**Kick-off: 300 mm horizontal and vertical rotary table**

Toolrooms and jobbing shops need to turn work through measured angles on a manual mill, for hole circles, arcs and flats. We will offer them a hand-cranked rotary table with a 300 mm work face, used lying flat or standing upright. Plan for 600 a year.

It must fit what customers own:
- 16 mm T-slot clamping sets, and Morse 4 centring tools (ISO 296) on the axis
- machine tables up to 450 mm wide, with 16 mm locating keys and M16 bolts; the crank may hang past the edge
- our tailstock, which sets the upright centre height at 195 mm

Targets:
- Work face no more than 150 mm above the machine table when flat.
- Carry 220 kg flat and 110 kg upright.
- Endless rotation; one full turn within a minute, cranking at two turns a second.
- No more than 100 N at the crank with 80 N m resisting at the work face.
- Angles readable to 15 seconds of arc.
- The work face can be freed from the crank and spun by hand for setting up.
- Locked for cutting, it holds 80 N m, with no more than 100 N on any locking control.
- Wear in the drive can be taken up with the unit bolted down flat.
- Mass no more than 80 kg.
- Chips and coolant stay out and oil stays in, in both positions.

We are a general machine-tool accessory maker. We turn, mill, grind and cut gears. Outside suppliers cover castings, forgings, mouldings, sheet work, springs, heat treatment, plating and catalogue parts.

## Design

**What the loads come to**

I size for 2,500 N flat and 1,250 N upright, a little over the 220 and 110 kg asked, and for 100 N m at the table instead of 80. Speeds are low. With the crank at 120 rpm, the table makes little more than one turn a minute. Stiffness, play and friction matter more than bearing life.

**One casting, two feet**

The unit must stand flat or upright. A separate angle plate would do it, but a 300 × 350 × 30 mm iron plate alone weighs about 23 kg, and its joint must be set square at every change. I put both feet on one sand-cast iron body: a sole, and a side face 195 mm from the table's axis. Both are ground.

Upright, work centred 50 mm in front of the table hangs 54 mm beyond the edge of that face. The two M16 bolts sit 21.5 mm inside the edge, so they share 1,250 × 54 / 21.5 = 3.1 kN, or 10 MPa in each, which is easy for them: even grade 4.6 yields at 240 MPa.

Lying flat, height is the scarce thing. The table is 50 mm thick and rests 85 mm above the sole, so its face is at 135 mm. The wheel hangs beneath it in an oil sump, with the worm beside it. The handwheel then reaches below the sole. I carry it out until the back of its rim is 257 mm from the axis, past the 225 mm half-width of the widest machine table.

Flat, a bolt in the lug alone would leave the opposite end loose, and a slot there would cut away the upright keyway. Instead, a steel strap reaches 23 mm into the side face's pocket and stands with its heel on the machine table. Its M16 bolt sits 41 mm from the toe and 51 mm from the heel's middle, in the same machine slot as the lug's. Pulled to 15 kN, it presses the toe down with 15 × 51 / 92 = 8.3 kN. That bends the 25 mm thick strap to about 150 MPa beside its 18 mm hole, which C45 steel carries, as it yields above 300 MPa.

**Lifting it**

The unit weighs 71 kg and needs a hoist. Slings in the T-slots could slip and drop it, so it has tapped M10 holes for lifting eyes. Its centre of mass lies about 21 mm from the table's axis toward the handwheel, 35 mm toward the side face and 65 mm above the sole.

For carrying it flat, three holes lie between the T-slots, 119 mm from the axis; the body has no good place for them outside the table. The sides of their triangle pass 59 mm from the axis and the centre of mass only 41 mm, so all three slings stay loaded. The table nut carries the 45 kg that hang below the table. The worm must be in mesh, or the body can turn under the slings.

For turning it upright, one hole in the body's wall above the lug lines up with the centre of mass, so the unit hangs nearly plumb. It is 20 mm deep and leaves 5 mm of iron before the oil. As the unit starts to tip over the side face's edge, this eye takes 71 × 160 / 367 = 31 kg sideways. Three swivel eyes rated for 100 kg from any side therefore come in the box, with threads shorter than the holes and collars of 30 mm at most; they aren't in the model yet. They come out before work starts.

**A plain ring for the table to sit on**

The table bears on a ground land between 125 and 140 mm radius. Less its oil groove, that is about 9,600 mm², so 2,500 N gives 0.26 MPa, where slow iron slideways commonly take 1 MPa or more. A large rolling bearing would turn more freely, but clamping would then press on rollers. With a plain land, the clamping force also brakes the table.

A hardened steel sleeve in the table holds the Morse 4 socket, and its lower end is the 55 mm journal. One part therefore sets both the taper and the turning axis. A slit nut and a bronze thrust ring in a recess in the sole stop the table lifting and set about 0.02 mm of end play.

**Ninety teeth**

The crank limits choose the ratio. I assume a single-start worm passes on about 30% of the effort, still to be tested. At 40:1, 80 N m needs 80 / (40 × 0.3) = 6.7 N m, or 111 N on a 60 mm crank: too much. At 120:1 a full turn takes the whole minute. At 90:1 it takes 45 s. Even 100 N m needs only 3.7 N m, or 62 N, and each crank turn is exactly 4 degrees.

Module 2 gives a wheel of 180.6 mm pitch diameter, which fits inside the sump. The tooth force is 100 N m / 0.0903 m = 1.1 kN. The wheel is aluminium bronze and the worm nitrided 42CrMo4. The wheel's throat wraps the worm, so the teeth bear along lines.

The lead angle is 4.5 degrees. The worm holds the table as long as friction at the flanks stays above about 0.074.

**Swinging the worm out**

The worm could sit in a housing on a slide, but that needs guides and a seal that allows sideways travel. I run the shaft in an eccentric ductile-iron sleeve instead, which turns in a bored hole and seals with one O-ring. The offset is 6.3 mm, and 50 degrees of turn draws the worm back 5.3 mm. Its thread then clears the wheel by about 0.7 mm.

The 35 mm thrust bearings, set off centre, reach 23.8 mm from the sleeve's axis. A 50 mm bore lets the complete worm unit slide in from outside.

One flat on the sleeve meets one stop screw at both ends of the swing. That screw's depth sets the backlash, and it is reached from the side. A cone-pointed lock screw wedges the sleeve against it. The teeth push the worm away with about 400 N at 6 mm, or 2.4 N m. The force that turns the worm, 290 N at 2 mm, can add 0.6 N m, and the lock screw must hold both. It does: 100 N on its bar, 20 mm out, presses the cone down with about 0.8 kN, which even with friction gives over 10 N m at 24 mm from the sleeve's axis.

The sleeve cannot come much nearer than 52 mm to the middle of the worm: its edge is then 95.4 mm from the table's axis, and the wheel's radius is 93.5 mm. So the worm overhangs. Turning the worm adds 3.7 N m / 12.7 mm = 290 N, square to the other two forces. Taking the full moment at the 16.8 mm seal groove, the shaft's thinnest place inside the sleeve, gives √((400 × 52 + 1,110 × 12.7)² + (290 × 52)²) / 466 = 82 MPa. The steel carries that easily: even tripled for the groove's corners it is 246 MPa, and quenched and tempered 42CrMo4 bears about 450 MPa in reversed bending.

**Holding still while cutting**

Two blocks on opposite sides of the rim press into a groove and pull the table onto its land. A 100 N pull 65 mm from an M12 screw gives about 3 kN. The toe takes half of that, 1.5 kN. Friction acts at 147 mm under the toe and at 132.5 mm on the land. Both clamps together hold about 125 N m at a friction of 0.15, but only 84 N m at 0.1.

The levers cannot swing a full circle past the table. Each screw head therefore accepts its lever from either side, and a shim ring under the head trims the tight position: 0.1 mm moves it 21 degrees.

**Reading the angle**

The rim has 360 lines. The dial has 240, one for each minute of the 4 degrees. At 96 mm diameter they lie 1.26 mm apart. A 13-line vernier splits each minute into 10-second steps. Dial and vernier are both centred on the worm's axis, so they stay concentric when the sleeve swings.

**Making 600 a year**

- Body, table and handwheel are castings, machined where they fit other parts. The body has 1 to 2 degrees of draft, 3 mm of stock on the land, and hollows in its heavy corners.
- The worm wheel's teeth are milled on five axes to the form a plunged hob would leave. A hob fed straight across would not leave that throated form.
- Collars, rings, screws and levers are turned from bar. The clamp blocks and the strap are milled and the pointer is laser cut.
- Needle thrust bearings, lock nuts, key, screws, seals, shim rings, oilers, plug, breather, sight glass and lifting eyes are bought.

**Putting it together**

1. Fit the body's oiler, plug, breather and sight glass.
2. Press the sleeve into the table, add the seals and screw on the wheel.
3. Lower the table into the body. Fit thrust ring and nut from below and set the end play.
4. Build the worm shaft into its sleeve with a thrust bearing at each end.
5. Slide that unit in with the worm swung clear, then turn it into mesh. Fit stop screw, flange and lock screw.
6. Add knurled ring, vernier, dial and handwheel.
7. Fit pointer and clamps, time the levers, and fill with 0.97 litres of oil.
8. On the machine, lying flat, slide the strap's toe into the pocket and bolt down strap and lug.

**Check against the brief**

- 300 mm face, 16 mm T-slots, Morse 4, 16 mm keys: met. M16 T-bolts need 18 mm machine slots, where the keys must be stepped.
- M16 bolts: met upright, with two, where the machine has T-slots 92 to 121 mm on either side of the keyed one. Slots spaced 63 or 80 mm apart miss that, which stays open: customers must be asked for their slot widths and spacings, and the body's bolt slots changed to suit. Met flat: one bolt goes through the lug and one through the strap in the side face's pocket.
- Upright centre height: met, 195 mm.
- Machine tables to 450 mm: met, with 32 mm to spare at the rim. Dial and vernier pass over the table's edge with only 0.4 mm of clearance when the worm is swung out.
- Height flat: met, 135 mm. The clamp heads stay 1.5 mm below the face.
- 220 and 110 kg: met for the land's pressure and the upright bolts; stiffness to be tested.
- Endless, one turn in a minute: met, 45 s.
- Crank force: about 50 N at 80 N m. Friction of 0.1 on the land under 2,500 N adds about 20 N. To be tested.
- Reading: met, 10 seconds. Indexing error is a separate matter, to be tested.
- Freeing the table: met, 5.3 mm of withdrawal, which leaves about 0.7 mm between worm and wheel.
- Holding 80 N m: to be tested, because the land is oiled and the margin is thin at low friction. Below about 0.095 the two clamps alone fall short, and a third must be added. In mesh, the worm backs the clamps up.
- Taking up wear when flat: met, at the stop screw.
- Mass: met, 72 kg with the strap.
- Sealing in both positions: to be tested.

Weak spots remain. The worm is overhung, and its deflection must be worked out before release. The gap between the teeth gives about three minutes of backlash, and end play in the worm and its sleeve can add nearly three more, so angles must be approached from one side. Five-axis teeth are slow to cut, so the machine hours for 600 wheels a year have to be reckoned too.

design.py (build123d, millimetres) builds the pieces and their assembly, and ends with product, the parts list, where each made piece names the folder of its shop programs. Its other words: bodies: what moves as one, the first standing still; joins: how the copies of a body hold; joints: a tree, each at 0 in the pose drawn; after: joints that move first; holds_by: the pair that keeps a setting, or hand, or load; stops: copies that meet at the end of a range; couples: gears, screws, belts and cables; order: each copy with the way it comes from, and how far; show: about six seconds of the product at work; stands: false if it is held, hung or bolted down; mounted: what a wall, door or bench holds; carries: the load of its use; yearly: how many are made in a year; spec: the ratings, loads, sizes and flows of such a product; turn: leaves its place by turning; fills: oil, gas, sand, potting or vacuum in a vessel, not drawn; tolerances: datums, sizes and fits that matter, by piece. Part 1 of 2:

FILE: design.py
"""300 mm horizontal and vertical rotary table, 90:1, with a worm that swings out of mesh."""

from math import atan2, cos, degrees, hypot, pi, radians, sin, sqrt, tan

from build123d import *


# Heights count from the sole, "_AT" along the worm from the table's axis; M sizes are ISO metric threads.
CLEARANCE = {4: 4.5, 5: 5.5, 6: 6.6, 8: 9, 12: 12.5}
DRAFT, STOCK, EDGE, LEAD_IN = 1, 3, 0.5, 0.7
PLAY, SLIP, PIN_TIGHT, END_PLAY, SET_PLAY = 0.04, 0.1, 0.03, 0.05, 0.02

# Table
TABLE_D, TABLE_H, LAND_Z = 300, 50, 85
GROOVE_D, GROOVE_Z, GROOVE_W = 286, 19, 8
SLOTS, SLOT_ENDS, SLOT_EDGE = 6, (63, 84), 0.8
SLOT_W, SLOT_HEAD_W, SLOT_HEAD_H, SLOT_DEPTH = 16, 27, 11.5, 26  # standard T-slot 16, for M14 T-nuts
RINGS, RING_DEPTH = range(49, 130, 20), 0.9
RELIEF_D, RELIEF_DEPTH, REGISTER = (172, 246), 12, 5
V_RING_D, V_RING_W, V_RING_H, V_RING_ROOM, SKIRT_GAP = 280, 6.5, 8, 7.5, 0.3  # seat of a V-ring VL-275
LAND_OIL_R, LAND_OILWAY_D, RIM_OILER_ANGLE, RIM_OILER_Z = 132.5, 4, 90, 38
DEGREE_TICKS = [(a, 8 if a % 10 == 0 else 6 if a % 5 == 0 else 4) for a in range(360)]
DEGREE_LINE, MINUTE_LINE = 0.3, 0.15  # widths of the scales' lines

# Taper sleeve, whose lower end is the table's journal
MORSE_D, MORSE_TAPER, MORSE_L = 31.267, 0.05194, 98  # Morse 4 socket, ISO 296
CROWN_D, CROWN_H, CROWN_SUNK, TABLE_OILER_R = 62, 12, 0.2, 22.5
CROWN_Z = LAND_Z + TABLE_H - CROWN_SUNK
SEAT_TIGHT, JOURNAL_PLAY = 0.01, 0.02  # ground to suit; the crown takes the thrust, and so light a fit leaves the taper true
SEAT_D, JOURNAL_D, THROUGH_D, OILWAY_D, OILWAY_Z, JOURNAL_SEAL_Z = 56, 55, 26.5, 5, 79, 31
RECESS_D, RECESS_H, TABLE_NUT_M, TABLE_NUT_D, TABLE_NUT_H, TABLE_NUT_PCD = 84, 25, 50, 76, 14, 63
SLIT_X, SLIT_Z, SLIT_W, SPANNER_HOLE = 5, 4.5, 1.5, 5

# Worm gear, right-handed, single start
MODULE, TEETH, PRESSURE, LEAD_ANGLE, BACKLASH = 2, 90, 20, 4.5, 0.1
LEAD = pi * MODULE / cos(radians(LEAD_ANGLE))
WHEEL_D, WORM_D = TEETH * LEAD / pi, MODULE / sin(radians(LEAD_ANGLE))
WORM_TIP, WORM_ROOT, WORM_L, CENTRE_HOLE = WORM_D + 2 * MODULE, WORM_D - 2.5 * MODULE, 40, 4
WHEEL_FACE, WHEEL_HUB_D, WHEEL_BORE, WHEEL_PCD, WHEEL_SCREWS, WHEEL_GRIP = 20, 150, 112, 131, 4, 18
WHEEL_OD, THROAT_R, HUB_TIGHT = 187, WORM_D / 2 - MODULE, 0.05

# Body
HALF_W, FACE_Y, FACE_H, DECK_Z, WALL, SCOOP_R = 152, -195, 131, 84.5, 29, 182
BASE_R, BASE_H, LUG_W, LUG_Y, LUG_BOSS_W, LUG_BOSS_H, LUG_SLOT_Y = 165, 20, 148, 198, 36, 26, 185
BOLT_SLOT_W, BOLT_SLOT_L, BOLT_SLOT_X, BOLT_SLOT_Z = 18, 47, 106.5, 109.5  # for M16 T-bolts
PANEL_W, PANEL_Z, PANEL_DEPTH, RIB_W = 258, (23, 104), 3, 27
POCKET_W, POCKET_Z, POCKET_DEPTH, POCKET_PAD_W = 172, 60, 30, 40
KEYWAY_W, KEYWAY_DEPTH, KEY_SCREW_M, KEY_HOLES_Z = 16, 5, 5, (17, 116)  # for 16 mm locating keys; the upper hole is tapped through
SOLE_KEYS_Y, SOLE_KEY_L = (-150, 145), 44
SUMP_D, SUMP_Z, BOSS_D, SLEEVE_DRILL, SLEEVE_DRILL_L, SLEEVE_SEAT_L = 250, 14, 102, 49.5, 200, 132
CORNER_X, CORNER_W, CORNER_Y, CORNER_L, CORNER_H = 118, 36, -179, (36, 69), 66  # cored out from below
LAND_OIL_W, LAND_OIL_DEPTH = 3.5, 1  # a closed ring that keeps its oil
# The oil stands at the glass's middle and under the filler, both flat and upright.
GLASS_PORT, FILLER_PORT, DRAIN_PORT = (-30, 40), (0, 68), (-85, 19)  # y and z in the far wall
PORTS = ([GLASS_PORT], 16, 1.5, 12, 38, 24), ([FILLER_PORT, DRAIN_PORT], 10, 1, 12, 72, 16)  # thread, pitch, tapped, drilled, spot face
NOSE_Y, NOSE_AT, NOSE_RADII = (-149, -57), 180, (26, 38)
OILER_AT, OILER_Y, LOCK_AT, LOCK_Y = 133, -110, 156, -108

# Eccentric sleeve and worm shaft
WORM_Y, WORM_Z, SLEEVE_Y, SLEEVE_Z, SWING = -103, 49, -105, 43, 50
THROW = (WORM_Z - SLEEVE_Z, WORM_Y - SLEEVE_Y)
SLEEVE_D, SPIGOT_D, SLEEVE_AT, COLLAR_D, COLLAR_H = 50, 36, 52, 58, 4
MOUTH_D, MOUTH_AT = 52, 122  # the bore is wider where holes break in, so that the O-ring passes them untouched
STOP_AT, STOP_Z = 169, 33
STOP_FLAT, STOP_W, STOP_L, JAM_L = 16, 10, 20, 6
SHAFT_D, BEARING_L, SHOULDER_D, SHOULDER_L, WASHER_H, NUT_M, NUT_H = 20, 40, 34, 6, 3, 20, 10
THRUST_D, RACE_H, CAGE_H = 35, 1, 2  # needle thrust bearing AXK 2035 between two washers AS 2035
THRUST_H = CAGE_H + 2 * RACE_H
CORD, GLAND_DEPTH, GLAND_W, SLEEVE_SEAL_AT, SHAFT_SEAL_AT, GALLERY_W = 2, 1.6, 3, 106, 86, 12
STUB_D, KEY_W, KEY_L, KEY_DEPTH, KEY_RISE = 15, 5, 16, 3, 2.3  # key to DIN 6885
FLANGE_D, FLANGE_H, FLANGE_PCD, FLANGE_GRIP = 84, 10, 71, 4.5
RING_D, RING_H, RING_AT, VERNIER_AT, DIAL_AT, RIM_AT, FRONT_AT = 73, 19.5, 193, 213, 224, 257, 274  # the vernier has room to slide, and is set to DIAL_GAP
RING_CORE, KNURL_Z, KNURL_W, KNURL_STARTS, KNURL_PITCH, KNURL_DEPTH = 70, (1, 11), 7.5, 90, 2.5, 0.7
DIAL_D, DIAL_GAP, DIAL_EDGE, DIAL_LINES, DIAL_SCREW_Z = 96, 0.15, 0.2, (17, 25), 21
MINUTE_TICKS = [(1.5 * k, 7.5 if k % 10 == 0 else 6 if k % 5 == 0 else 4.5) for k in range(240)]
VERNIER_TICKS = [(1.5 * 11 / 6 * k, 4.5 if k % 6 == 0 else 3) for k in range(-6, 7)]
SHOULDER_AT, NUTS_AT = SLEEVE_AT - THRUST_H, DIAL_AT + THRUST_H
SEAT_AT = NUTS_AT + 2 * NUT_H + 1  # the handwheel is drawn against the shaft's shoulder, clear of the lock nuts
TABLE_NUT_Z = RECESS_H - SET_PLAY - WASHER_H - TABLE_NUT_H

# Handwheel
HANDWHEEL_D, DISH_D, DISH_DEPTH, CENTRE_D, CENTRE_AT, CRANK_R = 141, 99, 10, 36, 270, 60
HUB_D, HUB_AT, NUT_ROOM = 50, 226, 38
END_WASHER_D = 20
SHAFT_END, KEY_AT = CENTRE_AT - 1, SEAT_AT + 10
HANDLE_L, HANDLE_D, HANDLE_NECK, AXLE_D, AXLE_HEAD_D, AXLE_HEAD_H, AXLE_SLOT = 77, 21.5, 16.5, 13, 16, 3, 1.6
AXLE_L, PEG_D, PEG_L = HANDLE_L + 0.3, 13, 26
STUD_M, STUD_PITCH, STUD_L, STUD_RELIEF, RELIEF_W = 10, 1.5, 15.5, 8, 3

# Clamps, lock screw and pointer
CLAMP_ANGLES, CLAMP_R, PAD_R, PAD_Z = (165, -15), 165, 186, 56
BLOCK_W, BLOCK_H, CHEEK_R = 48, 25, 151
TOE_R, HEEL_R, HEEL_DROP, BLOCK_LIFT, CLAMP_SCREW_L, CLAMP_SHANK = 144, 182, 1.5, 1.6, 45, 19
# The lever's two seats and the shim rings (0.1 mm is 21 degrees) are chosen so that it is tight at LEVER_TIGHT from straight out.
SHIM_D, SHIM_T, SHIM_SEAT_D, SHIM_SEAT_Z, LEVER_TIGHT = 18, 1, 19.5, 23, 10
HEAD_D, HEAD_H, LEVER_Z, LEVER_SEAT, M12_PITCH = 19, 24, 13.5, 7, 1.75
LEVER_L, LEVER_D, LEVER_NECK, LEVER_BACK = 71, 17, 11.5, 106  # swung back so far, the lever meets the table's rim
LOCK_HEAD_D, LOCK_HEAD_H, LOCK_RELIEF, BAR_D, BAR_L = 15.5, 15, 9.5, 6, 40
LOCK_L, LOCK_TIP_D, LOCK_OPEN, DIMPLE_Z, DIMPLE_DRAW, DIMPLE_PILOT, LOCK_BAND = 30, 3, 720, 19, 1.5, 5, 14
LOCK_CONE, DIMPLE = (12 - LOCK_TIP_D) / 2, Pos(DIMPLE_Z, LOCK_Y - SLEEVE_Y - DIMPLE_DRAW, LOCK_AT - NOSE_AT) * Rot(Y=90)
SLEEVE_GROOVES = {"O-ring groove": (SLEEVE_D - 2 * GLAND_DEPTH, SLEEVE_SEAL_AT - NOSE_AT, GLAND_W),
                  "oil gallery": (MOUTH_D - 3, OILER_AT - NOSE_AT, GALLERY_W),
                  "relief under the lock screw": (MOUTH_D - 1, LOCK_AT - NOSE_AT, LOCK_BAND)}
POINTER_Y, POINTER_Z, POINTER_AT, POINTER_PITCH, POINTER_SEAT_W, POINTER_SEAT_Z = -21, 69, 150, 17, 38, 60
POINTER_W, POINTER_H, POINTER_T, POINTER_TIP, POINTER_SLIDE, TONGUE_W, NOTCH_W = 31, 16, 1.52, 15.5, 3, 6, 2.5

# Tapped holes for lifting eyes: three in the work face, and one in the body's wall for turning the unit upright
EYE_M, EYE_DEPTH, EYE_R, EYE_ANGLES = 10, 20, 119, (30, 150, 270)
WALL_EYE_R, WALL_EYE_Z, WALL_EYE_ANGLE, EYE_SEAT_D = 149.5, 65, 98, 30  # in line with the centre of mass

# Strap clamp, for an M16 bolt; its toe rests on the drafted pad in the upright face's pocket
STRAP_W, STRAP_H, STRAP_L, STRAP_BOLT, STRAP_HEEL, STRAP_TOE_Y = 40, 25, 100, 41, 16, -172
STRAP_Z = LUG_BOSS_H + (STRAP_TOE_Y - FACE_Y + 3 * STOCK) * tan(radians(DRAFT))

TABLE_POSE, CRANK_POSE, LEVER_POSES, LOCK_POSE, VERNIER_POSE = 18, -55, (63, 75), -43, 12
SOLE = Vector(0, 0, HANDWHEEL_D / 2 - WORM_Z)  # the handwheel hangs lower than the sole


def half_section(*corners):
    """Half a turned section through (diameter, z) corners; a third number chamfers that corner, or rounds it if negative."""
    with BuildSketch(Plane.XZ) as section:
        Polygon(*[(d / 2, z) for d, z, *_ in corners], align=None)
        for d, z, size in (corner for corner in corners if len(corner) == 3):
            (chamfer if size > 0 else fillet)(section.vertices().sort_by_distance((d / 2, z, 0))[0], abs(size))
    return section.sketch


def ring_section(bore, d, h, lower=EDGE, upper=EDGE):
    return half_section((bore, 0), (d, 0, lower), (d, h, upper), (bore, h))


def turn_groove(root, z, width):
    """Cuts a groove round a shaft, centred on z."""
    outside, low, high = 2 * root, z - width / 2, z + width / 2
    revolve(half_section((root, low), (outside, low), (outside, high), (root, high)), Axis.Z, mode=Mode.SUBTRACT)


def drill(d, depth, at, way):
    """Cuts a hole from a point along a direction."""
    add(Solid.make_cylinder(d / 2, depth, Plane(at, z_dir=way)), mode=Mode.SUBTRACT)


def engrave(d, z, way, ticks, width):
    """Cuts a scale's lines into a rim with a 60 degree point, from its edge at z."""
    depth = width * cos(radians(30))
    point = Face(Wire.make_polygon([(d / 2 - depth, 0, z), (d / 2 + depth, -width, z), (d / 2 + depth, width, z)]))
    add([Rot(Z=angle) * Solid.extrude(point, (0, 0, way * length)) for angle, length in ticks], mode=Mode.SUBTRACT)


def knurled_band():
    """A disc whose rim is cut into diamonds by right- and left-handed grooves."""
    rows = round(2 * KNURL_W / KNURL_PITCH)

    def point(k, row):
        return Vector(RING_D / 2 - KNURL_DEPTH * ((k + row + 1) % 2), 0, row * KNURL_PITCH / 2).rotate(Axis.Z, 180 * k / KNURL_STARTS)

    sides = [((-1, 0), (0, 1)), ((0, 1), (1, 0)), ((1, 0), (0, -1)), ((0, -1), (-1, 0))]
    facets = [[point(k, row), *(point(k + a, row + b) for a, b in side)] for row in range(rows + 1) for k in range(1 - row % 2, 2 * KNURL_STARTS, 2)
              for side in sides if all(0 <= row + b <= rows for _, b in side)]
    ends = [[point(k, row) for k in range(2 * KNURL_STARTS)] for row in (0, rows)]
    return Solid(Shell([Face(Wire.make_polygon(corners)) for corners in facets + ends]))


def drafted(outline, z0, z1, edge=0, draft=DRAFT):
    """A cast lump that narrows upward, with a rounded top edge."""
    with BuildPart() as lump:
        with BuildSketch(Plane.XY.offset(z0)):
            add(outline)
        extrude(amount=z1 - z0, taper=draft)
        if edge:
            fillet(lump.edges().group_by(Axis.Z)[-1], edge)
    return lump.part


def on_worm(at, turn=0):
    """A place on the worm's axis: z toward the handwheel, x up."""
    return Pos(-at, WORM_Y, WORM_Z) * Rot(Y=-90) * Rot(Z=turn)


def on_nose():
    """The mouth of the sleeve's bore."""
    return Pos(-NOSE_AT, SLEEVE_Y, SLEEVE_Z) * Rot(Y=-90)


def on_wall(y, z):
    """A spot face on the far wall."""
    return Pos(HALF_W - 3, y, z) * Rot(Y=90)


def body_casting():
    """The body's outer form and sump, with stock on the faces that are machined."""
    front, lean, top = FACE_Y - 2 * STOCK, DECK_Z * tan(radians(DRAFT)), LAND_Z + STOCK
    with BuildSketch() as drum:
        Circle(HALF_W)
        Rectangle(2 * HALF_W, -front, align=(Align.CENTER, Align.MAX))
    with BuildSketch() as wall:
        with Locations((0, FACE_Y + WALL)):
            Rectangle(2 * (HALF_W - lean), WALL + 2 * STOCK - lean, align=(Align.CENTER, Align.MAX))
        Circle(SCOOP_R, mode=Mode.SUBTRACT)
        fillet(wall.vertices().filter_by_position(Axis.X, -BOLT_SLOT_X, BOLT_SLOT_X), 50)
    with BuildPart() as pad:
        with BuildSketch(Plane.XY.offset(PAD_Z)) as plan:
            with Locations((SUMP_D / 2, 0)):
                Rectangle(PAD_R, BLOCK_W + 2, align=(Align.MIN, Align.CENTER))
            Circle(PAD_R + 1, mode=Mode.INTERSECT)
            fillet(plan.vertices().group_by(Axis.X)[1], 5)
        extrude(amount=FACE_H - PAD_Z, taper=DRAFT)
        fillet(pad.edges().group_by(Axis.Z)[0], 4)
    pads = [Rot(Z=a) * pad.part for a in CLAMP_ANGLES]
    with BuildPart() as housing:
        with BuildSketch(Plane.YZ) as arch:
            with Locations((sum(NOSE_Y) / 2, 0)):
                Trapezoid(NOSE_Y[1] - NOSE_Y[0], DECK_Z, 90 - DRAFT, align=(Align.CENTER, Align.MIN))
            for side, radius in zip((0, -1), NOSE_RADII):
                fillet(arch.vertices().group_by(Axis.Y)[-1].sort_by(Axis.X)[side], radius)
        extrude(amount=-NOSE_AT - 2 * STOCK)
        split(bisect_by=Plane.YZ.offset(-NOSE_AT - STOCK - 1).rotated((0, DRAFT, 0)))
        add(drafted(drum.sketch, 0, FACE_H))
        fillet([e for e in housing.edges(Select.NEW) if e.center().Z > 1], 8)
        add(pads)
        fillet([e for e in housing.edges(Select.NEW) if e.center().Z < FACE_H - 1], 3)
        split(bisect_by=Plane.XY.offset(DECK_Z), keep=Keep.BOTTOM)
        add(drafted(wall.sketch, DECK_Z, FACE_H, 2))
        fillet(housing.edges().filter_by_position(Axis.Z, DECK_Z - 0.1, DECK_Z + 0.1).filter_by_position(Axis.Y, FACE_Y, FACE_Y + WALL + 0.1), 5)
    with BuildPart() as foot:
        with BuildSketch(mode=Mode.PRIVATE) as base:
            Circle(BASE_R)
            Rectangle(LUG_W, LUG_Y, align=(Align.CENTER, Align.MIN))
            fillet(base.vertices().filter_by_position(Axis.Y, 1, LUG_Y), 10)
        add([drafted(base.sketch, 0, BASE_H, 4), Solid.make_cylinder(HALF_W - 1, 2 * BASE_H)])
        fillet(foot.faces().filter_by(Plane.XY).sort_by(Axis.Z)[1].inner_wires()[0].edges(), 6)
    with BuildPart() as lug_boss:
        with BuildSketch(mode=Mode.PRIVATE) as horseshoe:
            with Locations((0, LUG_Y)):
                SlotCenterToCenter(2 * (LUG_Y - LUG_SLOT_Y), LUG_BOSS_W, rotation=90)
        with Locations((0, LUG_Y, BASE_H / 2)):
            Box(2 * LUG_BOSS_W, 2 * LUG_BOSS_W, BASE_H)
        add(drafted(horseshoe.sketch, 0, LUG_BOSS_H + STOCK))
        fillet(lug_boss.faces().filter_by(Plane.XY).sort_by(Axis.Z)[1].inner_wires()[0].edges(), 3)
        add(drafted(Pos(0, LUG_Y - LUG_BOSS_W) * Face.make_rect(LUG_BOSS_W + 7, 2 * LUG_BOSS_W), 0, FACE_H), mode=Mode.INTERSECT)
    with BuildPart() as casting:
        add([housing.part, foot.part, lug_boss.part, drafted(Face(Wire.make_circle(TABLE_D / 2)), DECK_Z, top)])
        add([lump.split(Plane.XY.offset(top), Keep.BOTTOM) for lump in pads])
        with BuildSketch(Plane.XZ) as sump:
            with Locations(((SUMP_D + BOSS_D) / 4, top)):
                Trapezoid((SUMP_D - BOSS_D) / 2, top - SUMP_Z, 90 - 2 * DRAFT, rotation=180, align=(Align.CENTER, Align.MIN))
            fillet(sump.vertices().group_by(Axis.Y)[0], 6)
        revolve(axis=Axis.Z, mode=Mode.SUBTRACT)
    return casting.part


def upright_pockets():
    """The relief and the clamping pocket that a core leaves in the upright face."""
    face = Plane((0, FACE_Y - 3 * STOCK, 0), (-1, 0, 0), (0, 1, 0))
    with BuildPart() as room:
        for width, top, depth, edge in ((POCKET_W, POCKET_Z, POCKET_DEPTH, 3), (PANEL_W, PANEL_Z[1], PANEL_DEPTH, 2)):
            with BuildSketch(mode=Mode.PRIVATE) as outline:
                with Locations((0, PANEL_Z[0])):
                    Rectangle(width, top - PANEL_Z[0], align=(Align.CENTER, Align.MIN))
                    Trapezoid(POCKET_PAD_W + 10, LUG_BOSS_H - PANEL_Z[0], 30, align=(Align.CENTER, Align.MIN), mode=Mode.SUBTRACT)
                fillet(outline.vertices(), 5)
                with Locations((0, POCKET_Z)):
                    Rectangle(RIB_W, FACE_H, align=(Align.CENTER, Align.MIN), mode=Mode.SUBTRACT)
            add(face * drafted(outline.sketch, 0, depth + 3 * STOCK, edge))
    return room.part


def corner_pockets():
    """Outlines, on the sole, of the hollows in the two heavy corners."""
    with BuildSketch() as plan:
        for x, length in zip((-CORNER_X, CORNER_X), CORNER_L):
            with Locations((x, CORNER_Y + length / 2)):
                RectangleRounded(CORNER_W, length, 9)
    return plan.faces()


def make_body():
    upright = Plane.XZ.offset(-FACE_Y)
    with BuildPart() as body:
        add(body_casting())
        add([upright_pockets(), *(drafted(plan, 0, CORNER_H, 5) for plan in corner_pockets())], mode=Mode.SUBTRACT)
        split(bisect_by=upright, keep=Keep.BOTTOM)
        drill(2 * HALF_W, FACE_H, (0, 0, LAND_Z), (0, 0, 1))  # land
        with BuildSketch(Plane.XZ):
            with Locations((LAND_OIL_R, LAND_Z)):
                Rectangle(LAND_OIL_W, 2 * LAND_OIL_DEPTH)
        revolve(axis=Axis.Z, mode=Mode.SUBTRACT)
        with Locations([Rot(Z=a) for a in CLAMP_ANGLES]):
            drill(2 * BLOCK_W, FACE_H, (CLAMP_R, 0, LAND_Z), (0, 0, 1))
            drill(12, LAND_Z - PAD_Z, (CLAMP_R, 0, LAND_Z), (0, 0, -1))
            with Locations((HEEL_R - SLIP, 0, LAND_Z - HEEL_DROP)):  # this step keeps the block square and off the scale
                Box(BLOCK_W, 2 * BLOCK_W, STOCK, align=(Align.MIN, Align.CENTER, Align.MIN), mode=Mode.SUBTRACT)
        drill(BLOCK_W, STOCK, (0, LUG_SLOT_Y, LUG_BOSS_H), (0, 0, 1))
        with Locations((0, 0, LAND_Z)):
            CounterSinkHole(JOURNAL_D / 2, JOURNAL_D / 2 + LEAD_IN, LAND_Z, 60)
        drill(RECESS_D, RECESS_H, (0, 0, 0), (0, 0, 1))
        with Locations((-NOSE_AT, sum(NOSE_Y) / 2, 0)):  # worm housing
            Box(3 * STOCK, NOSE_Y[1] - NOSE_Y[0] + 2, 2 * FACE_H, align=(Align.MAX, Align.CENTER, Align.CENTER), mode=Mode.SUBTRACT)
        with Locations(on_nose()):
            drill(SLEEVE_DRILL, SLEEVE_DRILL_L, (0, 0, 0), (0, 0, -1))
            drill(SLEEVE_D, SLEEVE_SEAT_L, (0, 0, 0), (0, 0, -1))
            drill(MOUTH_D, NOSE_AT - MOUTH_AT, (0, 0, 0), (0, 0, -1))
            with Locations((0, 0, MOUTH_AT - NOSE_AT)):
                Cone(0, MOUTH_D / 2, MOUTH_D * cos(radians(30)), align=(Align.CENTER, Align.CENTER, Align.MAX), mode=Mode.SUBTRACT)
            with PolarLocations(FLANGE_PCD / 2, 4, 45):
                drill(5, 14, (0, 0, 0), (0, 0, -1))
        drill(12, LAND_Z - SLEEVE_Z, (-LOCK_AT, LOCK_Y, LAND_Z), (0, 0, -1))
        drill(10, LAND_Z - SLEEVE_Z, (-OILER_AT, OILER_Y, LAND_Z), (0, 0, -1))
        drill(6, SLEEVE_Y - NOSE_Y[0], (-STOP_AT, NOSE_Y[0], STOP_Z), (0, 1, 0))
        with BuildSketch(Plane.YZ.offset(-POINTER_AT)):  # pointer seat
            with Locations((POINTER_Y, POINTER_SEAT_Z)):
                RectangleRounded(POINTER_SEAT_W, LAND_Z, 6.4, align=(Align.CENTER, Align.MIN))
        extrude(amount=-STOCK, mode=Mode.SUBTRACT)
        for side in (-1, 1):
            drill(4, 11, (-POINTER_AT, POINTER_Y + side * POINTER_PITCH / 2, POINTER_Z), (1, 0, 0))
        with BuildSketch(upright):  # bolt slots and keyways
            with Locations((-BOLT_SLOT_X, BOLT_SLOT_Z), (BOLT_SLOT_X, BOLT_SLOT_Z)):
                SlotOverall(BOLT_SLOT_L, BOLT_SLOT_W)
        extrude(amount=-WALL, mode=Mode.SUBTRACT)
        with BuildSketch():
            with Locations((0, LUG_Y)):
                SlotCenterToCenter(2 * (LUG_Y - LUG_SLOT_Y), BOLT_SLOT_W, rotation=90)
            with Locations((0, FACE_Y)):
                Rectangle(KEYWAY_W, 2 * KEYWAY_DEPTH)
        extrude(amount=FACE_H, mode=Mode.SUBTRACT)
        with BuildSketch():
            with Locations([(0, y) for y in SOLE_KEYS_Y]):
                SlotOverall(SOLE_KEY_L, KEYWAY_W, rotation=90)
        extrude(amount=KEYWAY_DEPTH, mode=Mode.SUBTRACT)
        for z, y in zip(KEY_HOLES_Z, SOLE_KEYS_Y):
            drill(KEY_SCREW_M, 14, (0, FACE_Y + KEYWAY_DEPTH, z), (0, 1, 0))
            drill(KEY_SCREW_M, 14, (0, y, KEYWAY_DEPTH), (0, 0, 1))
        for ports, size, pitch, depth, through, seat in PORTS:
            with Locations([on_wall(*port) for port in ports]):
                drill(size - pitch, through, (0, 0, 0), (0, 0, -1))
                drill(size, depth, (0, 0, 0), (0, 0, -1))
                drill(seat, STOCK, (0, 0, 0), (0, 0, 1))
        with Locations(Rot(Z=WALL_EYE_ANGLE)):  # lifting eye
            drill(EYE_SEAT_D, STOCK, (WALL_EYE_R, 0, WALL_EYE_Z), (1, 0, 0))
            drill(EYE_M, EYE_DEPTH, (WALL_EYE_R, 0, WALL_EYE_Z), (-1, 0, 0))
    return body.part


def table_relief():
    """Section of the ring that is cast hollow under the table."""
    with BuildSketch(Plane.XZ) as relief:
        with Locations((sum(RELIEF_D) / 4, -STOCK)):
            Trapezoid((RELIEF_D[1] - RELIEF_D[0]) / 2, RELIEF_DEPTH + STOCK, 80, align=(Align.CENTER, Align.MIN))
        fillet(relief.vertices().group_by(Axis.Y)[-1], 6)
    return relief.sketch


def make_table():
    step, lip, skirt = TABLE_H - CROWN_SUNK - CROWN_H, GROOVE_Z + GROOVE_W, V_RING_D + 2 * V_RING_ROOM
    with BuildPart() as table:
        revolve(half_section((SEAT_D, REGISTER), (WHEEL_HUB_D, REGISTER), (WHEEL_HUB_D, 0, EDGE),
                             (V_RING_D, 0), (V_RING_D, V_RING_H), (skirt, V_RING_H), (skirt, SKIRT_GAP), (TABLE_D, SKIRT_GAP),
                             (TABLE_D, GROOVE_Z), (GROOVE_D, GROOVE_Z), (GROOVE_D, lip), (TABLE_D, lip), (TABLE_D, TABLE_H, 1),
                             (CROWN_D + 0.2, TABLE_H, SLOT_EDGE), (CROWN_D + 0.2, step), (SEAT_D, step, 1)), Axis.Z)
        revolve(table_relief(), Axis.Z, mode=Mode.SUBTRACT)
        with BuildSketch(Plane.XZ):
            with Locations([(r, TABLE_H) for r in RINGS]):
                RegularPolygon(RING_DEPTH, 4)
        revolve(axis=Axis.Z, mode=Mode.SUBTRACT)
        for k in range(SLOTS):
            middle = Rot(Z=360 / SLOTS * k) * Pos(TABLE_D / 2 + SLOT_ENDS[k % 2], 0)
            for width, z, height, taper in ((SLOT_W, TABLE_H, -SLOT_DEPTH, 0), (SLOT_HEAD_W, TABLE_H - SLOT_DEPTH, SLOT_HEAD_H, 0),
                                            (SLOT_W + 2 * SLOT_EDGE, TABLE_H, -SLOT_EDGE, 45)):
                with BuildSketch(Plane.XY.offset(z)):
                    with Locations(middle):
                        SlotCenterToCenter(TABLE_D, width)
                extrude(amount=height, taper=taper, mode=Mode.SUBTRACT)
        with PolarLocations(WHEEL_PCD / 2, WHEEL_SCREWS, 45):
            drill(8, 14, (0, 0, REGISTER), (0, 0, 1))
        with Locations(Rot(Z=RIM_OILER_ANGLE)):  # oilway from the rim to the land
            drill(6, TABLE_D / 2 - LAND_OIL_R + 3, (TABLE_D / 2, 0, RIM_OILER_Z), (-1, 0, 0))
            drill(LAND_OILWAY_D, RIM_OILER_Z, (LAND_OIL_R, 0, 0), (0, 0, 1))
        with Locations([Rot(Z=a) for a in EYE_ANGLES]):  # lifting eyes, between the slots
            drill(EYE_M, EYE_DEPTH, (EYE_R, 0, TABLE_H), (0, 0, -1))
        engrave(TABLE_D, 0, 1, DEGREE_TICKS, DEGREE_LINE)
    return table.part


def make_taper_sleeve():
    """The socket's mouth is at z = 0."""
    end, oil, seal, seat = (z - CROWN_Z for z in (TABLE_NUT_Z, OILWAY_Z, JOURNAL_SEAL_Z, LAND_Z + REGISTER))
    journal, tight, shoulder = JOURNAL_D - JOURNAL_PLAY, SEAT_D + SEAT_TIGHT, end + TABLE_NUT_H + 1
    with BuildPart() as sleeve:
        revolve(half_section((THROUGH_D, end), (TABLE_NUT_M, end, 1), (TABLE_NUT_M, shoulder), (journal, shoulder, EDGE), (journal, seat - 1), (tight, seat + 1),
                             (tight, -CROWN_H, -0.6), (CROWN_D, -CROWN_H, 1), (CROWN_D, 0, SLOT_EDGE), (MORSE_D, 0, EDGE),
                             (MORSE_D - MORSE_TAPER * MORSE_L, -MORSE_L), (THROUGH_D, -MORSE_L - 1)), Axis.Z)
        turn_groove(JOURNAL_D - 2 * GLAND_DEPTH, seal, GLAND_W)
        turn_groove(TABLE_NUT_M - 2, shoulder - RELIEF_W / 2, RELIEF_W)
        drill(6, 8.5, (TABLE_OILER_R, 0, 0), (0, 0, -1))
        drill(OILWAY_D, 2 - oil, (TABLE_OILER_R, 0, 0), (0, 0, -1))
        drill(3, JOURNAL_D, (TABLE_OILER_R, 0, oil), (1, 0, 0))
    return sleeve.part


def make_thrust_ring():
    with BuildPart() as ring:
        revolve(ring_section(JOURNAL_D + SLIP, TABLE_NUT_D, WASHER_H), Axis.Z)
    return ring.part


def make_table_nut():
    """Sets the table's end play; a screw across the slit locks it on the thread."""
    with BuildPart() as nut:
        revolve(ring_section(TABLE_NUT_M, TABLE_NUT_D, TABLE_NUT_H), Axis.Z)
        with Locations((SLIT_X, 0, SLIT_Z)):
            Box(TABLE_NUT_D, TABLE_NUT_D, SLIT_W, align=(Align.MIN, Align.CENTER, Align.MIN), mode=Mode.SUBTRACT)
        with PolarLocations(TABLE_NUT_PCD / 2, 2, 90):
            Hole(SPANNER_HOLE / 2)
        drill(5, TABLE_NUT_H, (TABLE_NUT_PCD / 2, 0, 0), (0, 0, 1))
        drill(CLEARANCE[5], SLIT_Z, (TABLE_NUT_PCD / 2, 0, 0), (0, 0, 1))
    return nut.part


def tooth_gap():
    """The room that the worm's thread sweeps out as the wheel rolls on it."""
    slope, twist, outside = tan(radians(PRESSURE)), LEAD / 2 / pi, (WHEEL_D - WHEEL_OD) / 2

    def flank(depth, z, side):
        across = WORM_D / 2 + depth
        r = hypot(across, z)
        along = side * (LEAD / 4 - (r - WORM_D / 2) * slope) + twist * atan2(z, across)
        contact = depth / (side * slope * across / r + twist * z / r**2)
        return Vector(WHEEL_D / 2 - depth, contact, z).rotate(Axis.Z, degrees((along - contact) / (WHEEL_D / 2)))

    def section(z):
        root = sqrt((WORM_D / 2 + 1.25 * MODULE) ** 2 - z**2) - WORM_D / 2
        left, right = ([flank(depth, z, side) for depth in (root, (root + outside) / 2, outside)] for side in (-1, 1))
        return Wire([Edge.make_spline(left), Edge.make_line(left[-1], right[-1]), Edge.make_spline(right[::-1]), Edge.make_line(right[0], left[0])])

    return Solid.make_loft([section((WHEEL_FACE + 1) * k / 8) for k in range(-4, 5)])


def make_worm_wheel():
    """The teeth lie about z = 0, in a throat that wraps the worm. The screws draw the hub into its register."""
    # the teeth are milled to the form that a plunged hob would leave
    half, hub, top = WHEEL_FACE / 2, WHEEL_HUB_D + HUB_TIGHT, LAND_Z + REGISTER - WORM_Z
    with BuildPart() as wheel:
        revolve(half_section((WHEEL_BORE, -half), (WHEEL_OD, -half), (WHEEL_OD, half), (hub, half), (hub, top, EDGE), (WHEEL_BORE, top)), Axis.Z)
        Torus((WHEEL_D + WORM_D) / 2, THROAT_R, mode=Mode.SUBTRACT)
        with PolarLocations(WHEEL_PCD / 2, WHEEL_SCREWS, 45):
            Hole(CLEARANCE[8] / 2)
            drill(14, top + WHEEL_FACE, (0, 0, top - WHEEL_GRIP), (0, 0, -1))
        with PolarLocations(0, TEETH, 180 / TEETH):
            add(tooth_gap(), mode=Mode.SUBTRACT)
    return wheel.part


def worm_gap(d):
    """Axial width of the worm's groove at a diameter."""
    return LEAD / 2 + BACKLASH + (d - WORM_D) * tan(radians(PRESSURE))


def make_worm_shaft():
    """The middle of the worm is at z = 0, the keyway faces +x."""
    # the flanks are finish-cut, nitrided without a quench and polished, in place of thread grinding
    d, neck, shoulder, waist = SHAFT_D - PLAY, SHAFT_D, SHOULDER_AT - SHOULDER_L, (SLEEVE_AT + BEARING_L, DIAL_AT - BEARING_L)
    end = -WORM_L / 2 - 3
    with BuildPart() as groove:
        with BuildSketch(Plane.XZ):
            Polygon(*[(x / 2, side * worm_gap(x) / 2) for x, side in ((WORM_ROOT, -1), (WORM_TIP + 1, -1), (WORM_TIP + 1, 1), (WORM_ROOT, 1))], align=None)
        sweep(path=Edge.make_helix(LEAD, LEAD, WORM_D / 2), is_frenet=True)
    with BuildPart() as shaft:
        revolve(half_section((0, end + CENTRE_HOLE), (2 * CENTRE_HOLE * tan(radians(30)), end), (neck, end, 1), (neck, -WORM_L / 2), (WORM_TIP, -WORM_L / 2 + 3),
                             (WORM_TIP, WORM_L / 2), (neck, WORM_L / 2), (neck, shoulder), (SHOULDER_D, shoulder), (SHOULDER_D, SHOULDER_AT),
                             (d, SHOULDER_AT), (d, waist[0]), (SHAFT_D - 1, waist[0] + 2), (SHAFT_D - 1, waist[1] - 2), (d, waist[1]),
                             (d, NUTS_AT - EDGE), (NUT_M, NUTS_AT - EDGE), (NUT_M, SEAT_AT, 1),
                             (STUB_D - PLAY, SEAT_AT), (STUB_D - PLAY, SHAFT_END, EDGE), (0, SHAFT_END)), Axis.Z)
        turn_groove(SHAFT_D - 2 * GLAND_DEPTH, SHAFT_SEAL_AT, GLAND_W)
        for k in range(-4, 4):
            add(Pos(Z=LEAD * (k - (90 - CRANK_POSE) / 360)) * groove.part, mode=Mode.SUBTRACT)
        with BuildSketch(Plane.YZ.offset(STUB_D / 2)):
            with Locations((0, KEY_AT)):
                SlotOverall(KEY_L, KEY_W, rotation=90)
        extrude(amount=-KEY_DEPTH, mode=Mode.SUBTRACT)
        drill(6, 15, (0, 0, SHAFT_END), (0, 0, -1))
    return shaft.part


def make_eccentric_sleeve():
    """The collar's inner face is at z = 0, the bore lies off centre toward +x."""
    d, wide = SLEEVE_D - PLAY, MOUTH_D - PLAY
    inner, step, oil, neck, end = (at - NOSE_AT for at in (SLEEVE_AT, MOUTH_AT + 1, OILER_AT, RING_AT, DIAL_AT - SET_PLAY))
    with BuildPart() as sleeve:
        revolve(half_section((0, inner), (d, inner, 1), (d, step), (wide, step, EDGE), (wide, 0), (COLLAR_D, 0), (COLLAR_D, COLLAR_H),
                             (d, COLLAR_H), (d, neck), (0, neck)), Axis.Z)
        for groove in SLEEVE_GROOVES.values():
            turn_groove(*groove)
        with Locations(DIMPLE):  # the lock screw's cone bears on one flank, and wedges the sleeve against its stop
            Cone(0, LOCK_BAND, LOCK_BAND, align=(Align.CENTER, Align.CENTER, Align.MIN), mode=Mode.SUBTRACT)
            drill(DIMPLE_PILOT, LOCK_BAND, (0, 0, 0), (0, 0, 1))
        with Locations((*THROW, neck)):
            Cylinder((SPIGOT_D - PLAY) / 2, end - neck, align=(Align.CENTER, Align.CENTER, Align.MIN))
            chamfer(sleeve.edges().sort_by(Axis.Z)[-1], EDGE)
        with Locations(Plane((*THROW, inner), z_dir=(0, 0, -1))):
            CounterSinkHole(SHAFT_D / 2, SHAFT_D / 2 + LEAD_IN, counter_sink_angle=60)
        drill(4, SLEEVE_D, (0, 0, oil), (1, 0, 0))
        with Locations((0, -STOP_FLAT, STOP_AT - NOSE_AT)):  # this flat meets the stop screw at both ends of the swing
            Box(SLEEVE_D, SLEEVE_D, STOP_W, align=(Align.CENTER, Align.MAX, Align.CENTER), mode=Mode.SUBTRACT)
    return sleeve.part


def make_flange_collar():
    bore, room = SLEEVE_D + 1, COLLAR_H + END_PLAY
    with BuildPart() as flange:
        revolve(half_section((COLLAR_D + 1, 0), (FLANGE_D, 0, EDGE), (FLANGE_D, FLANGE_H, EDGE), (bore, FLANGE_H), (bore, room), (COLLAR_D + 1, room)), Axis.Z)
        with Locations((0, 0, FLANGE_H)), PolarLocations(FLANGE_PCD / 2, 4, 45):
            CounterBoreHole(CLEARANCE[5] / 2, 9.5 / 2, FLANGE_H - FLANGE_GRIP)
    return flange.part


def make_knurled_ring():
    with BuildPart() as ring:
        revolve(ring_section(0, RING_CORE, RING_H), Axis.Z)
        with Locations([(0, 0, z) for z in KNURL_Z]):
            add(knurled_band())
        add([Solid.make_cylinder(SPIGOT_D / 2, RING_H), Solid.make_cylinder(6 / 2, RING_D, Plane((0, 0, RING_H / 2), z_dir=(-1, 0, 0)))], mode=Mode.SUBTRACT)  # set screw
    return ring.part


def make_vernier_collar():
    h = DIAL_AT - VERNIER_AT
    with BuildPart() as vernier:
        revolve(ring_section(SPIGOT_D, DIAL_D, h, upper=DIAL_EDGE), Axis.Z)
        drill(6, DIAL_D, (0, 0, h / 2), (0, 1, 0))
        drill(CLEARANCE[6], DIAL_D, (0, RING_D / 2, h / 2), (0, 1, 0))
        engrave(DIAL_D, h, -1, VERNIER_TICKS, MINUTE_LINE)
    return vernier.part


def make_minute_dial():
    with BuildPart() as dial:
        revolve(ring_section(HUB_D, DIAL_D, RIM_AT - DIAL_AT - DIAL_GAP, lower=DIAL_EDGE), Axis.Z)
        chamfer(dial.edges().group_by(Axis.Z)[-1].sort_by(SortBy.RADIUS)[0], 1)
        with BuildSketch(Plane.XZ):
            with Locations([(DIAL_D / 2, z) for z in DIAL_LINES]):
                Rectangle(0.6, 0.5)
        revolve(axis=Axis.Z, mode=Mode.SUBTRACT)
        drill(6, DIAL_D, (0, 0, DIAL_SCREW_Z), (-1, 0, 0))  # set screw
        engrave(DIAL_D, 0, 1, MINUTE_TICKS, MINUTE_LINE)
    return dial.part


def handwheel_section():
    """The rim's back is at z = 0."""
    front, hub, seat, centre = (at - RIM_AT for at in (FRONT_AT, HUB_AT, SEAT_AT, CENTRE_AT))
    floor = front - DISH_DEPTH
    return half_section((STUB_D, seat, EDGE), (NUT_ROOM, seat), (NUT_ROOM, hub), (HUB_D - SLIP, hub, -1), (HUB_D - SLIP, 0), (HANDWHEEL_D, 0, -2),
                        (HANDWHEEL_D, front, -2.5), (DISH_D, front, -2), (DISH_D - 8, floor, -6), (CENTRE_D + 18, floor, -6), (CENTRE_D, centre, -2), (STUB_D, centre))


def make_handwheel():
    with BuildPart() as wheel:
        revolve(handwheel_section(), Axis.Z)
        Box(STUB_D / 2 + KEY_RISE, KEY_W, HANDWHEEL_D, align=(Align.MIN, Align.CENTER, Align.CENTER), mode=Mode.SUBTRACT)
        with PolarLocations(CRANK_R, 2):
            Hole(STUD_M / 2)
    return wheel.part


def make_handwheel_washer():
    with BuildPart() as washer:
        revolve(half_section((CLEARANCE[6], 0), (END_WASHER_D, 0), (END_WASHER_D, WASHER_H, EDGE), (CLEARANCE[6], WASHER_H)), Axis.Z)
    return washer.part


def grip_section(neck, d, length):
    """A grip that swells from its neck in one arc, and then runs straight."""
    with BuildSketch(Plane.XZ) as section:
        with BuildLine():
            Polyline((neck / 2, 0), (0, 0), (0, length), (d / 2 - 1, length), (d / 2, length - 1), (d / 2, 0.7 * length))
            TangentArc((d / 2, 0.7 * length), (neck / 2, 0), tangent=(0, -1))
        make_face()
    return section.sketch


def stud_section(d, length, relief=None, lead=1):
    """A shank below z = 0, with a thread relief under the shoulder if its diameter is given."""
    neck = [(d, -RELIEF_W), (relief, -RELIEF_W), (relief, 0)] if relief else [(d, 0)]
    return half_section((0, -length), (d, -length, lead), *neck, (0, 0))


def make_handle():
    with BuildPart() as handle:
        revolve(grip_section(HANDLE_NECK, HANDLE_D, HANDLE_L), Axis.Z)
        Hole(AXLE_D / 2)
    return handle.part


def make_handle_axle():
    d, top = AXLE_D - 0.2, AXLE_L + AXLE_HEAD_H
    with BuildPart() as axle:
        revolve(half_section((0, 0), (d, 0), (d, AXLE_L), (AXLE_HEAD_D, AXLE_L), (AXLE_HEAD_D, top, 1), (0, top)), Axis.Z)
        revolve(stud_section(STUD_M, STUD_L, STUD_RELIEF), Axis.Z)
        with Locations((0, 0, top)):
            Box(AXLE_HEAD_D, AXLE_SLOT, 2 * AXLE_SLOT, mode=Mode.SUBTRACT)
    return axle.part


def make_peg():
    with BuildPart() as peg:
        revolve(half_section((0, 0), (PEG_D, 0, EDGE), (PEG_D, PEG_L, 1), (0, PEG_L)), Axis.Z)
        revolve(stud_section(STUD_M, STUD_L, STUD_RELIEF), Axis.Z)
    return peg.part


def make_lock_screw():
    with BuildPart() as screw:
        revolve(half_section((0, 0), (LOCK_HEAD_D, 0, EDGE), (LOCK_HEAD_D, LOCK_HEAD_H, 1), (0, LOCK_HEAD_H)), Axis.Z)
        revolve(stud_section(12, LOCK_L, LOCK_RELIEF, LOCK_CONE), Axis.Z)
        drill(BAR_D - PIN_TIGHT, BAR_L, (-BAR_L / 2, 0, LOCK_HEAD_H / 2), (1, 0, 0))
    return screw.part


def make_clamp_block():
    """The screw's hole is at the origin, on the pad; the table lies toward -x."""
    with BuildPart() as block:
        with BuildSketch(Plane.XY.offset(-HEEL_DROP)):
            with Locations((-CLAMP_R, 0)):
                Circle(PAD_R)
                Circle(TOE_R, mode=Mode.SUBTRACT)
            Rectangle(CLAMP_R, BLOCK_W, mode=Mode.INTERSECT)
        extrude(amount=BLOCK_H + HEEL_DROP)
        chamfer(block.edges().group_by(Axis.Z)[-1], EDGE)
        drill(2 * CHEEK_R, BLOCK_H, (-CLAMP_R, 0, GROOVE_Z), (0, 0, -1))
        with Locations((HEEL_R - CLAMP_R, 0, BLOCK_LIFT)):  # relieved, so that it bears on heel and toe only
            Box(CLAMP_R, BLOCK_W, BLOCK_H, align=(Align.MAX, Align.CENTER, Align.MAX), mode=Mode.SUBTRACT)
        Hole(CLEARANCE[12] / 2)
        drill(SHIM_SEAT_D, BLOCK_H, (0, 0, SHIM_SEAT_Z), (0, 0, 1))
    return block.part


def make_clamp_screw():
    with BuildPart() as screw:
        revolve(ring_section(0, HEAD_D, HEAD_H), Axis.Z)
        revolve(stud_section(12, CLAMP_SCREW_L), Axis.Z)
        drill(STUD_M, 2 * HEAD_D, (HEAD_D, 0, LEVER_Z), (-1, 0, 0))
        with PolarLocations(LEVER_SEAT, 2):
            drill(LEVER_NECK + 0.5, HEAD_D, (0, 0, LEVER_Z), (1, 0, 0))
    return screw.part


def make_clamp_lever():
    with BuildPart() as lever:
        revolve(grip_section(LEVER_NECK, LEVER_D, LEVER_L), Axis.Z)
        revolve(stud_section(STUD_M, STUD_L, STUD_RELIEF), Axis.Z)
    return lever.part


def make_pointer():
    with BuildPart() as pointer:
        with BuildSketch():
            RectangleRounded(POINTER_W, POINTER_H, 3)
            with Locations((0, POINTER_H / 2)):
                Trapezoid(TONGUE_W, POINTER_TIP - POINTER_H / 2, 70, align=(Align.CENTER, Align.MIN))
                with GridLocations(TONGUE_W + NOTCH_W, 0, 2, 1):
                    SlotCenterToCenter(NOTCH_W, NOTCH_W, rotation=90, mode=Mode.SUBTRACT)
            with GridLocations(POINTER_PITCH, 0, 2, 1):
                SlotCenterToCenter(POINTER_SLIDE, CLEARANCE[4], mode=Mode.SUBTRACT)
        extrude(amount=POINTER_T)
    return pointer.part


def make_strap_clamp():
    """The toe's end is at the origin, on the pad; the heel stands on the machine's table."""
    with BuildPart() as strap:
        Box(STRAP_W, STRAP_L, STRAP_H, align=(Align.CENTER, Align.MAX, Align.MIN))
        chamfer(strap.edges().group_by(Axis.Z)[-1], EDGE)
        with Locations((0, -STRAP_L, 0)):
            Box(STRAP_W, STRAP_HEEL, STRAP_Z, align=(Align.CENTER, Align.MIN, Align.MAX))
        drill(BOLT_SLOT_W, STRAP_H, (0, -STRAP_BOLT, 0), (0, 0, 1))
    return strap.part


# Bought parts
def socket_part(section, top, key, depth):
    with BuildPart() as part:
        revolve(section, Axis.Z)
        with BuildSketch(Plane.XY.offset(top)):
            RegularPolygon(key / 2, 6, major_radius=False)
        extrude(amount=-depth, mode=Mode.SUBTRACT)
    return part.part


def make_cap_screw(d, length):
    head, key = {4: (7, 3), 5: (8.5, 4), 6: (10, 5), 8: (13, 6)}[d]
    return socket_part(half_section((0, -length), (d, -length, 0.6), (d, 0), (head, 0), (head, d, d / 10), (0, d)), d, key, 0.55 * d)


def make_set_screw(length):
    return socket_part(half_section((0, -length), (6, -length, 0.6), (6, 0), (0, 0)), 0, 3, 3)


def make_plug():
    return socket_part(half_section((0, -8), (10, -8, 0.7), (10, 0), (14, 0), (14, 3, EDGE), (0, 3)), 3, 5, 5)


def make_breather():
    with BuildPart() as breather:
        revolve(stud_section(10, 8, lead=0.7), Axis.Z)
        with BuildSketch():
            RegularPolygon(6.5, 6, major_radius=False)
        extrude(amount=7)
        drill(3, 13, (0, 0, -8), (0, 0, 1))
        drill(1.5, 8, (0, 0, 4), (1, 0, 0))
    return breather.part


def make_flat_ring(bore, d, h):
    with BuildPart() as ring:
        Cylinder(d / 2, h, align=(Align.CENTER, Align.CENTER, Align.MIN))
        Hole(bore / 2)
    return ring.part


def make_v_ring():
    # stretched onto its seat from a free bore of 247; the lip, 2.5 longer when free, is drawn 0.3 into the land
    section = (0, V_RING_H), (V_RING_W, V_RING_H), (V_RING_W, 4.6), (1.8, 3.6), (1.8, 2.6), (V_RING_W, 0.6), (5.8, -0.3), (0, 2)
    with BuildPart() as ring:
        revolve(half_section(*[(V_RING_D + 2 * out, z) for out, z in section]), Axis.Z)
    return ring.part


def make_lock_nut():
    with BuildPart() as nut:
        with BuildSketch():
            RegularPolygon(15, 6, major_radius=False)
        extrude(amount=NUT_H)
        Hole(NUT_M / 2)
    return nut.part


def make_key():
    with BuildPart() as key:
        with BuildSketch():
            SlotOverall(KEY_L, KEY_W)
        extrude(amount=KEY_W)
    return key.part


def make_tommy_bar():
    with BuildPart() as bar:
        revolve(ring_section(0, BAR_D, BAR_L), Axis.Z)
    return bar.part


def make_o_ring(bore):
    # at its free size; fitted, it is squeezed 20%
    with BuildPart() as ring:
        Torus((bore + CORD) / 2, CORD / 2)
    return ring.part


def make_oiler(d, length, rim_d, rim_h):
    with BuildPart() as oiler:
        revolve(stud_section(d + PIN_TIGHT, length), Axis.Z)
        Cylinder(rim_d / 2, rim_h, align=(Align.CENTER, Align.CENTER, Align.MIN))
        drill(d / 2, d / 5, (0, 0, rim_h), (0, 0, -1))
        with Locations((0, 0, rim_h - d / 4)):
            Sphere(0.24 * d)
    return oiler.part


def make_sight_glass():
    with BuildPart() as glass:
        revolve(stud_section(16, 8), Axis.Z)
        with BuildSketch():
            RegularPolygon(9.5, 6, major_radius=False)
        extrude(amount=8)
        drill(12, 1, (0, 0, 8), (0, 0, -1))
    return glass.part

if __name__ == "__main__":
    table = Pos(Z=LAND_Z) * Rot(Z=TABLE_POSE)
    centre = table * Pos(Z=TABLE_H - CROWN_SUNK) * Rot(Z=245)
    under = Pos(Z=TABLE_NUT_Z - CROWN_Z) * centre
    flange, rim = on_nose(), on_worm(FRONT_AT, CRANK_POSE)
    stop = Pos(-STOP_AT, SLEEVE_Y - STOP_FLAT, STOP_Z) * Rot(X=90)
    lock = Pos(-LOCK_AT, LOCK_Y, SLEEVE_Z + DIMPLE_Z + DIMPLE_DRAW + LOCK_TIP_D / 2 + LOCK_L) * Rot(Z=LOCK_POSE)
    pads = [Rot(Z=a) * Pos(CLAMP_R, 0, LAND_Z) for a in CLAMP_ANGLES]
    heads = [pad * Pos(Z=SHIM_SEAT_Z + SHIM_T + M12_PITCH * (a - LEVER_TIGHT) / 360) * Rot(Z=a) for pad, a in zip(pads, LEVER_POSES)]
    pointer = Plane((-POINTER_AT, POINTER_Y, POINTER_Z), (0, -1, 0), (-1, 0, 0)).location
    set_screw, oiler, race = make_set_screw(16), make_oiler(6, 5, 6, 1), make_flat_ring(SHAFT_D + SLIP, THRUST_D, RACE_H)
    assembly = Compound(children=[
        Location() * make_body(),  # Body-1
        table * make_v_ring(),  # V-ring-1
        table * make_table(),  # Table-1
        centre * make_taper_sleeve(),  # Taper sleeve-1
        centre * Pos(TABLE_OILER_R, 0, -1.1) * oiler,  # Table oiler-1
        table * Rot(Z=RIM_OILER_ANGLE) * Pos(TABLE_D / 2 - 1.1, 0, RIM_OILER_Z) * Rot(Y=90) * oiler,  # Table oiler-2
        Pos(Z=JOURNAL_SEAL_Z) * make_o_ring(JOURNAL_D - 2 * CORD),  # Journal seal-1
        table * Pos(Z=WORM_Z - LAND_Z) * make_worm_wheel(),  # Worm wheel-1
        *[table * p * Pos(Z=REGISTER - WHEEL_GRIP) * Rot(X=180) * make_cap_screw(8, 30) for p in PolarLocations(WHEEL_PCD / 2, WHEEL_SCREWS, 45)],  # Wheel screw
        under * Pos(Z=TABLE_NUT_H) * make_thrust_ring(),  # Thrust ring-1
        under * make_table_nut(),  # Table nut-1
        under * Pos(TABLE_NUT_PCD / 2, 0) * Rot(X=180) * make_cap_screw(5, 12),  # Nut screw-1
        flange * make_eccentric_sleeve(),  # Eccentric sleeve-1
        flange * Pos(Z=SLEEVE_SEAL_AT - NOSE_AT) * make_o_ring(SLEEVE_D - 2 * CORD),  # Sleeve seal-1
        on_worm(0, CRANK_POSE) * make_worm_shaft(),  # Worm shaft-1
        on_worm(SHAFT_SEAL_AT) * make_o_ring(SHAFT_D - 2 * CORD),  # Shaft seal-1
        *[on_worm(at + z) * race for at in (SHOULDER_AT, DIAL_AT) for z in (0, RACE_H + CAGE_H)],  # Thrust washer
        *[on_worm(at + RACE_H) * make_flat_ring(SHAFT_D + SLIP, THRUST_D, CAGE_H) for at in (SHOULDER_AT, DIAL_AT)],  # Needle bearing
        *[on_worm(NUTS_AT + k * NUT_H) * make_lock_nut() for k in range(2)],  # Lock nut
        flange * make_flange_collar(),  # Flange collar-1
        *[flange * p * Pos(Z=FLANGE_GRIP) * make_cap_screw(5, 12) for p in PolarLocations(FLANGE_PCD / 2, 4, 45)],  # Flange screw
        stop * Pos(Z=STOP_L) * make_set_screw(STOP_L),  # Stop screw-1
        stop * Pos(Z=STOP_L + JAM_L) * make_set_screw(JAM_L),  # Jam screw-1
        on_worm(RING_AT) * make_knurled_ring(),  # Knurled ring-1
        on_worm(RING_AT + RING_H / 2) * Rot(Y=-90) * Pos(Z=(SPIGOT_D - PLAY) / 2 + 16) * set_screw,  # Set screw-1
        on_worm(VERNIER_AT, VERNIER_POSE) * make_vernier_collar(),  # Vernier collar-1
        on_worm((VERNIER_AT + DIAL_AT) / 2, VERNIER_POSE) * Rot(X=-90) * Pos(Z=(SPIGOT_D - PLAY) / 2 + 16) * set_screw,  # Set screw-2
        on_worm(DIAL_AT + DIAL_GAP, CRANK_POSE) * make_minute_dial(),  # Minute dial-1
        on_worm(DIAL_AT + DIAL_GAP + DIAL_SCREW_Z, CRANK_POSE) * Rot(Y=-90) * Pos(Z=(HUB_D - SLIP) / 2 + 16) * set_screw,  # Set screw-3
        on_worm(KEY_AT, CRANK_POSE) * Rot(Y=90) * Pos(Z=STUB_D / 2 - KEY_DEPTH) * make_key(),  # Key-1
        on_worm(RIM_AT, CRANK_POSE) * make_handwheel(),  # Handwheel-1
        on_worm(CENTRE_AT) * make_handwheel_washer(),  # Handwheel washer-1
        on_worm(CENTRE_AT + WASHER_H) * make_cap_screw(6, 16),  # Handwheel screw-1
        rim * Pos(CRANK_R, 0, (AXLE_L - HANDLE_L) / 2) * make_handle(),  # Handle-1
        rim * Pos(CRANK_R, 0) * Rot(Z=-20) * make_handle_axle(),  # Handle axle-1
        rim * Pos(-CRANK_R, 0) * make_peg(),  # Peg-1
        lock * make_lock_screw(),  # Lock screw-1
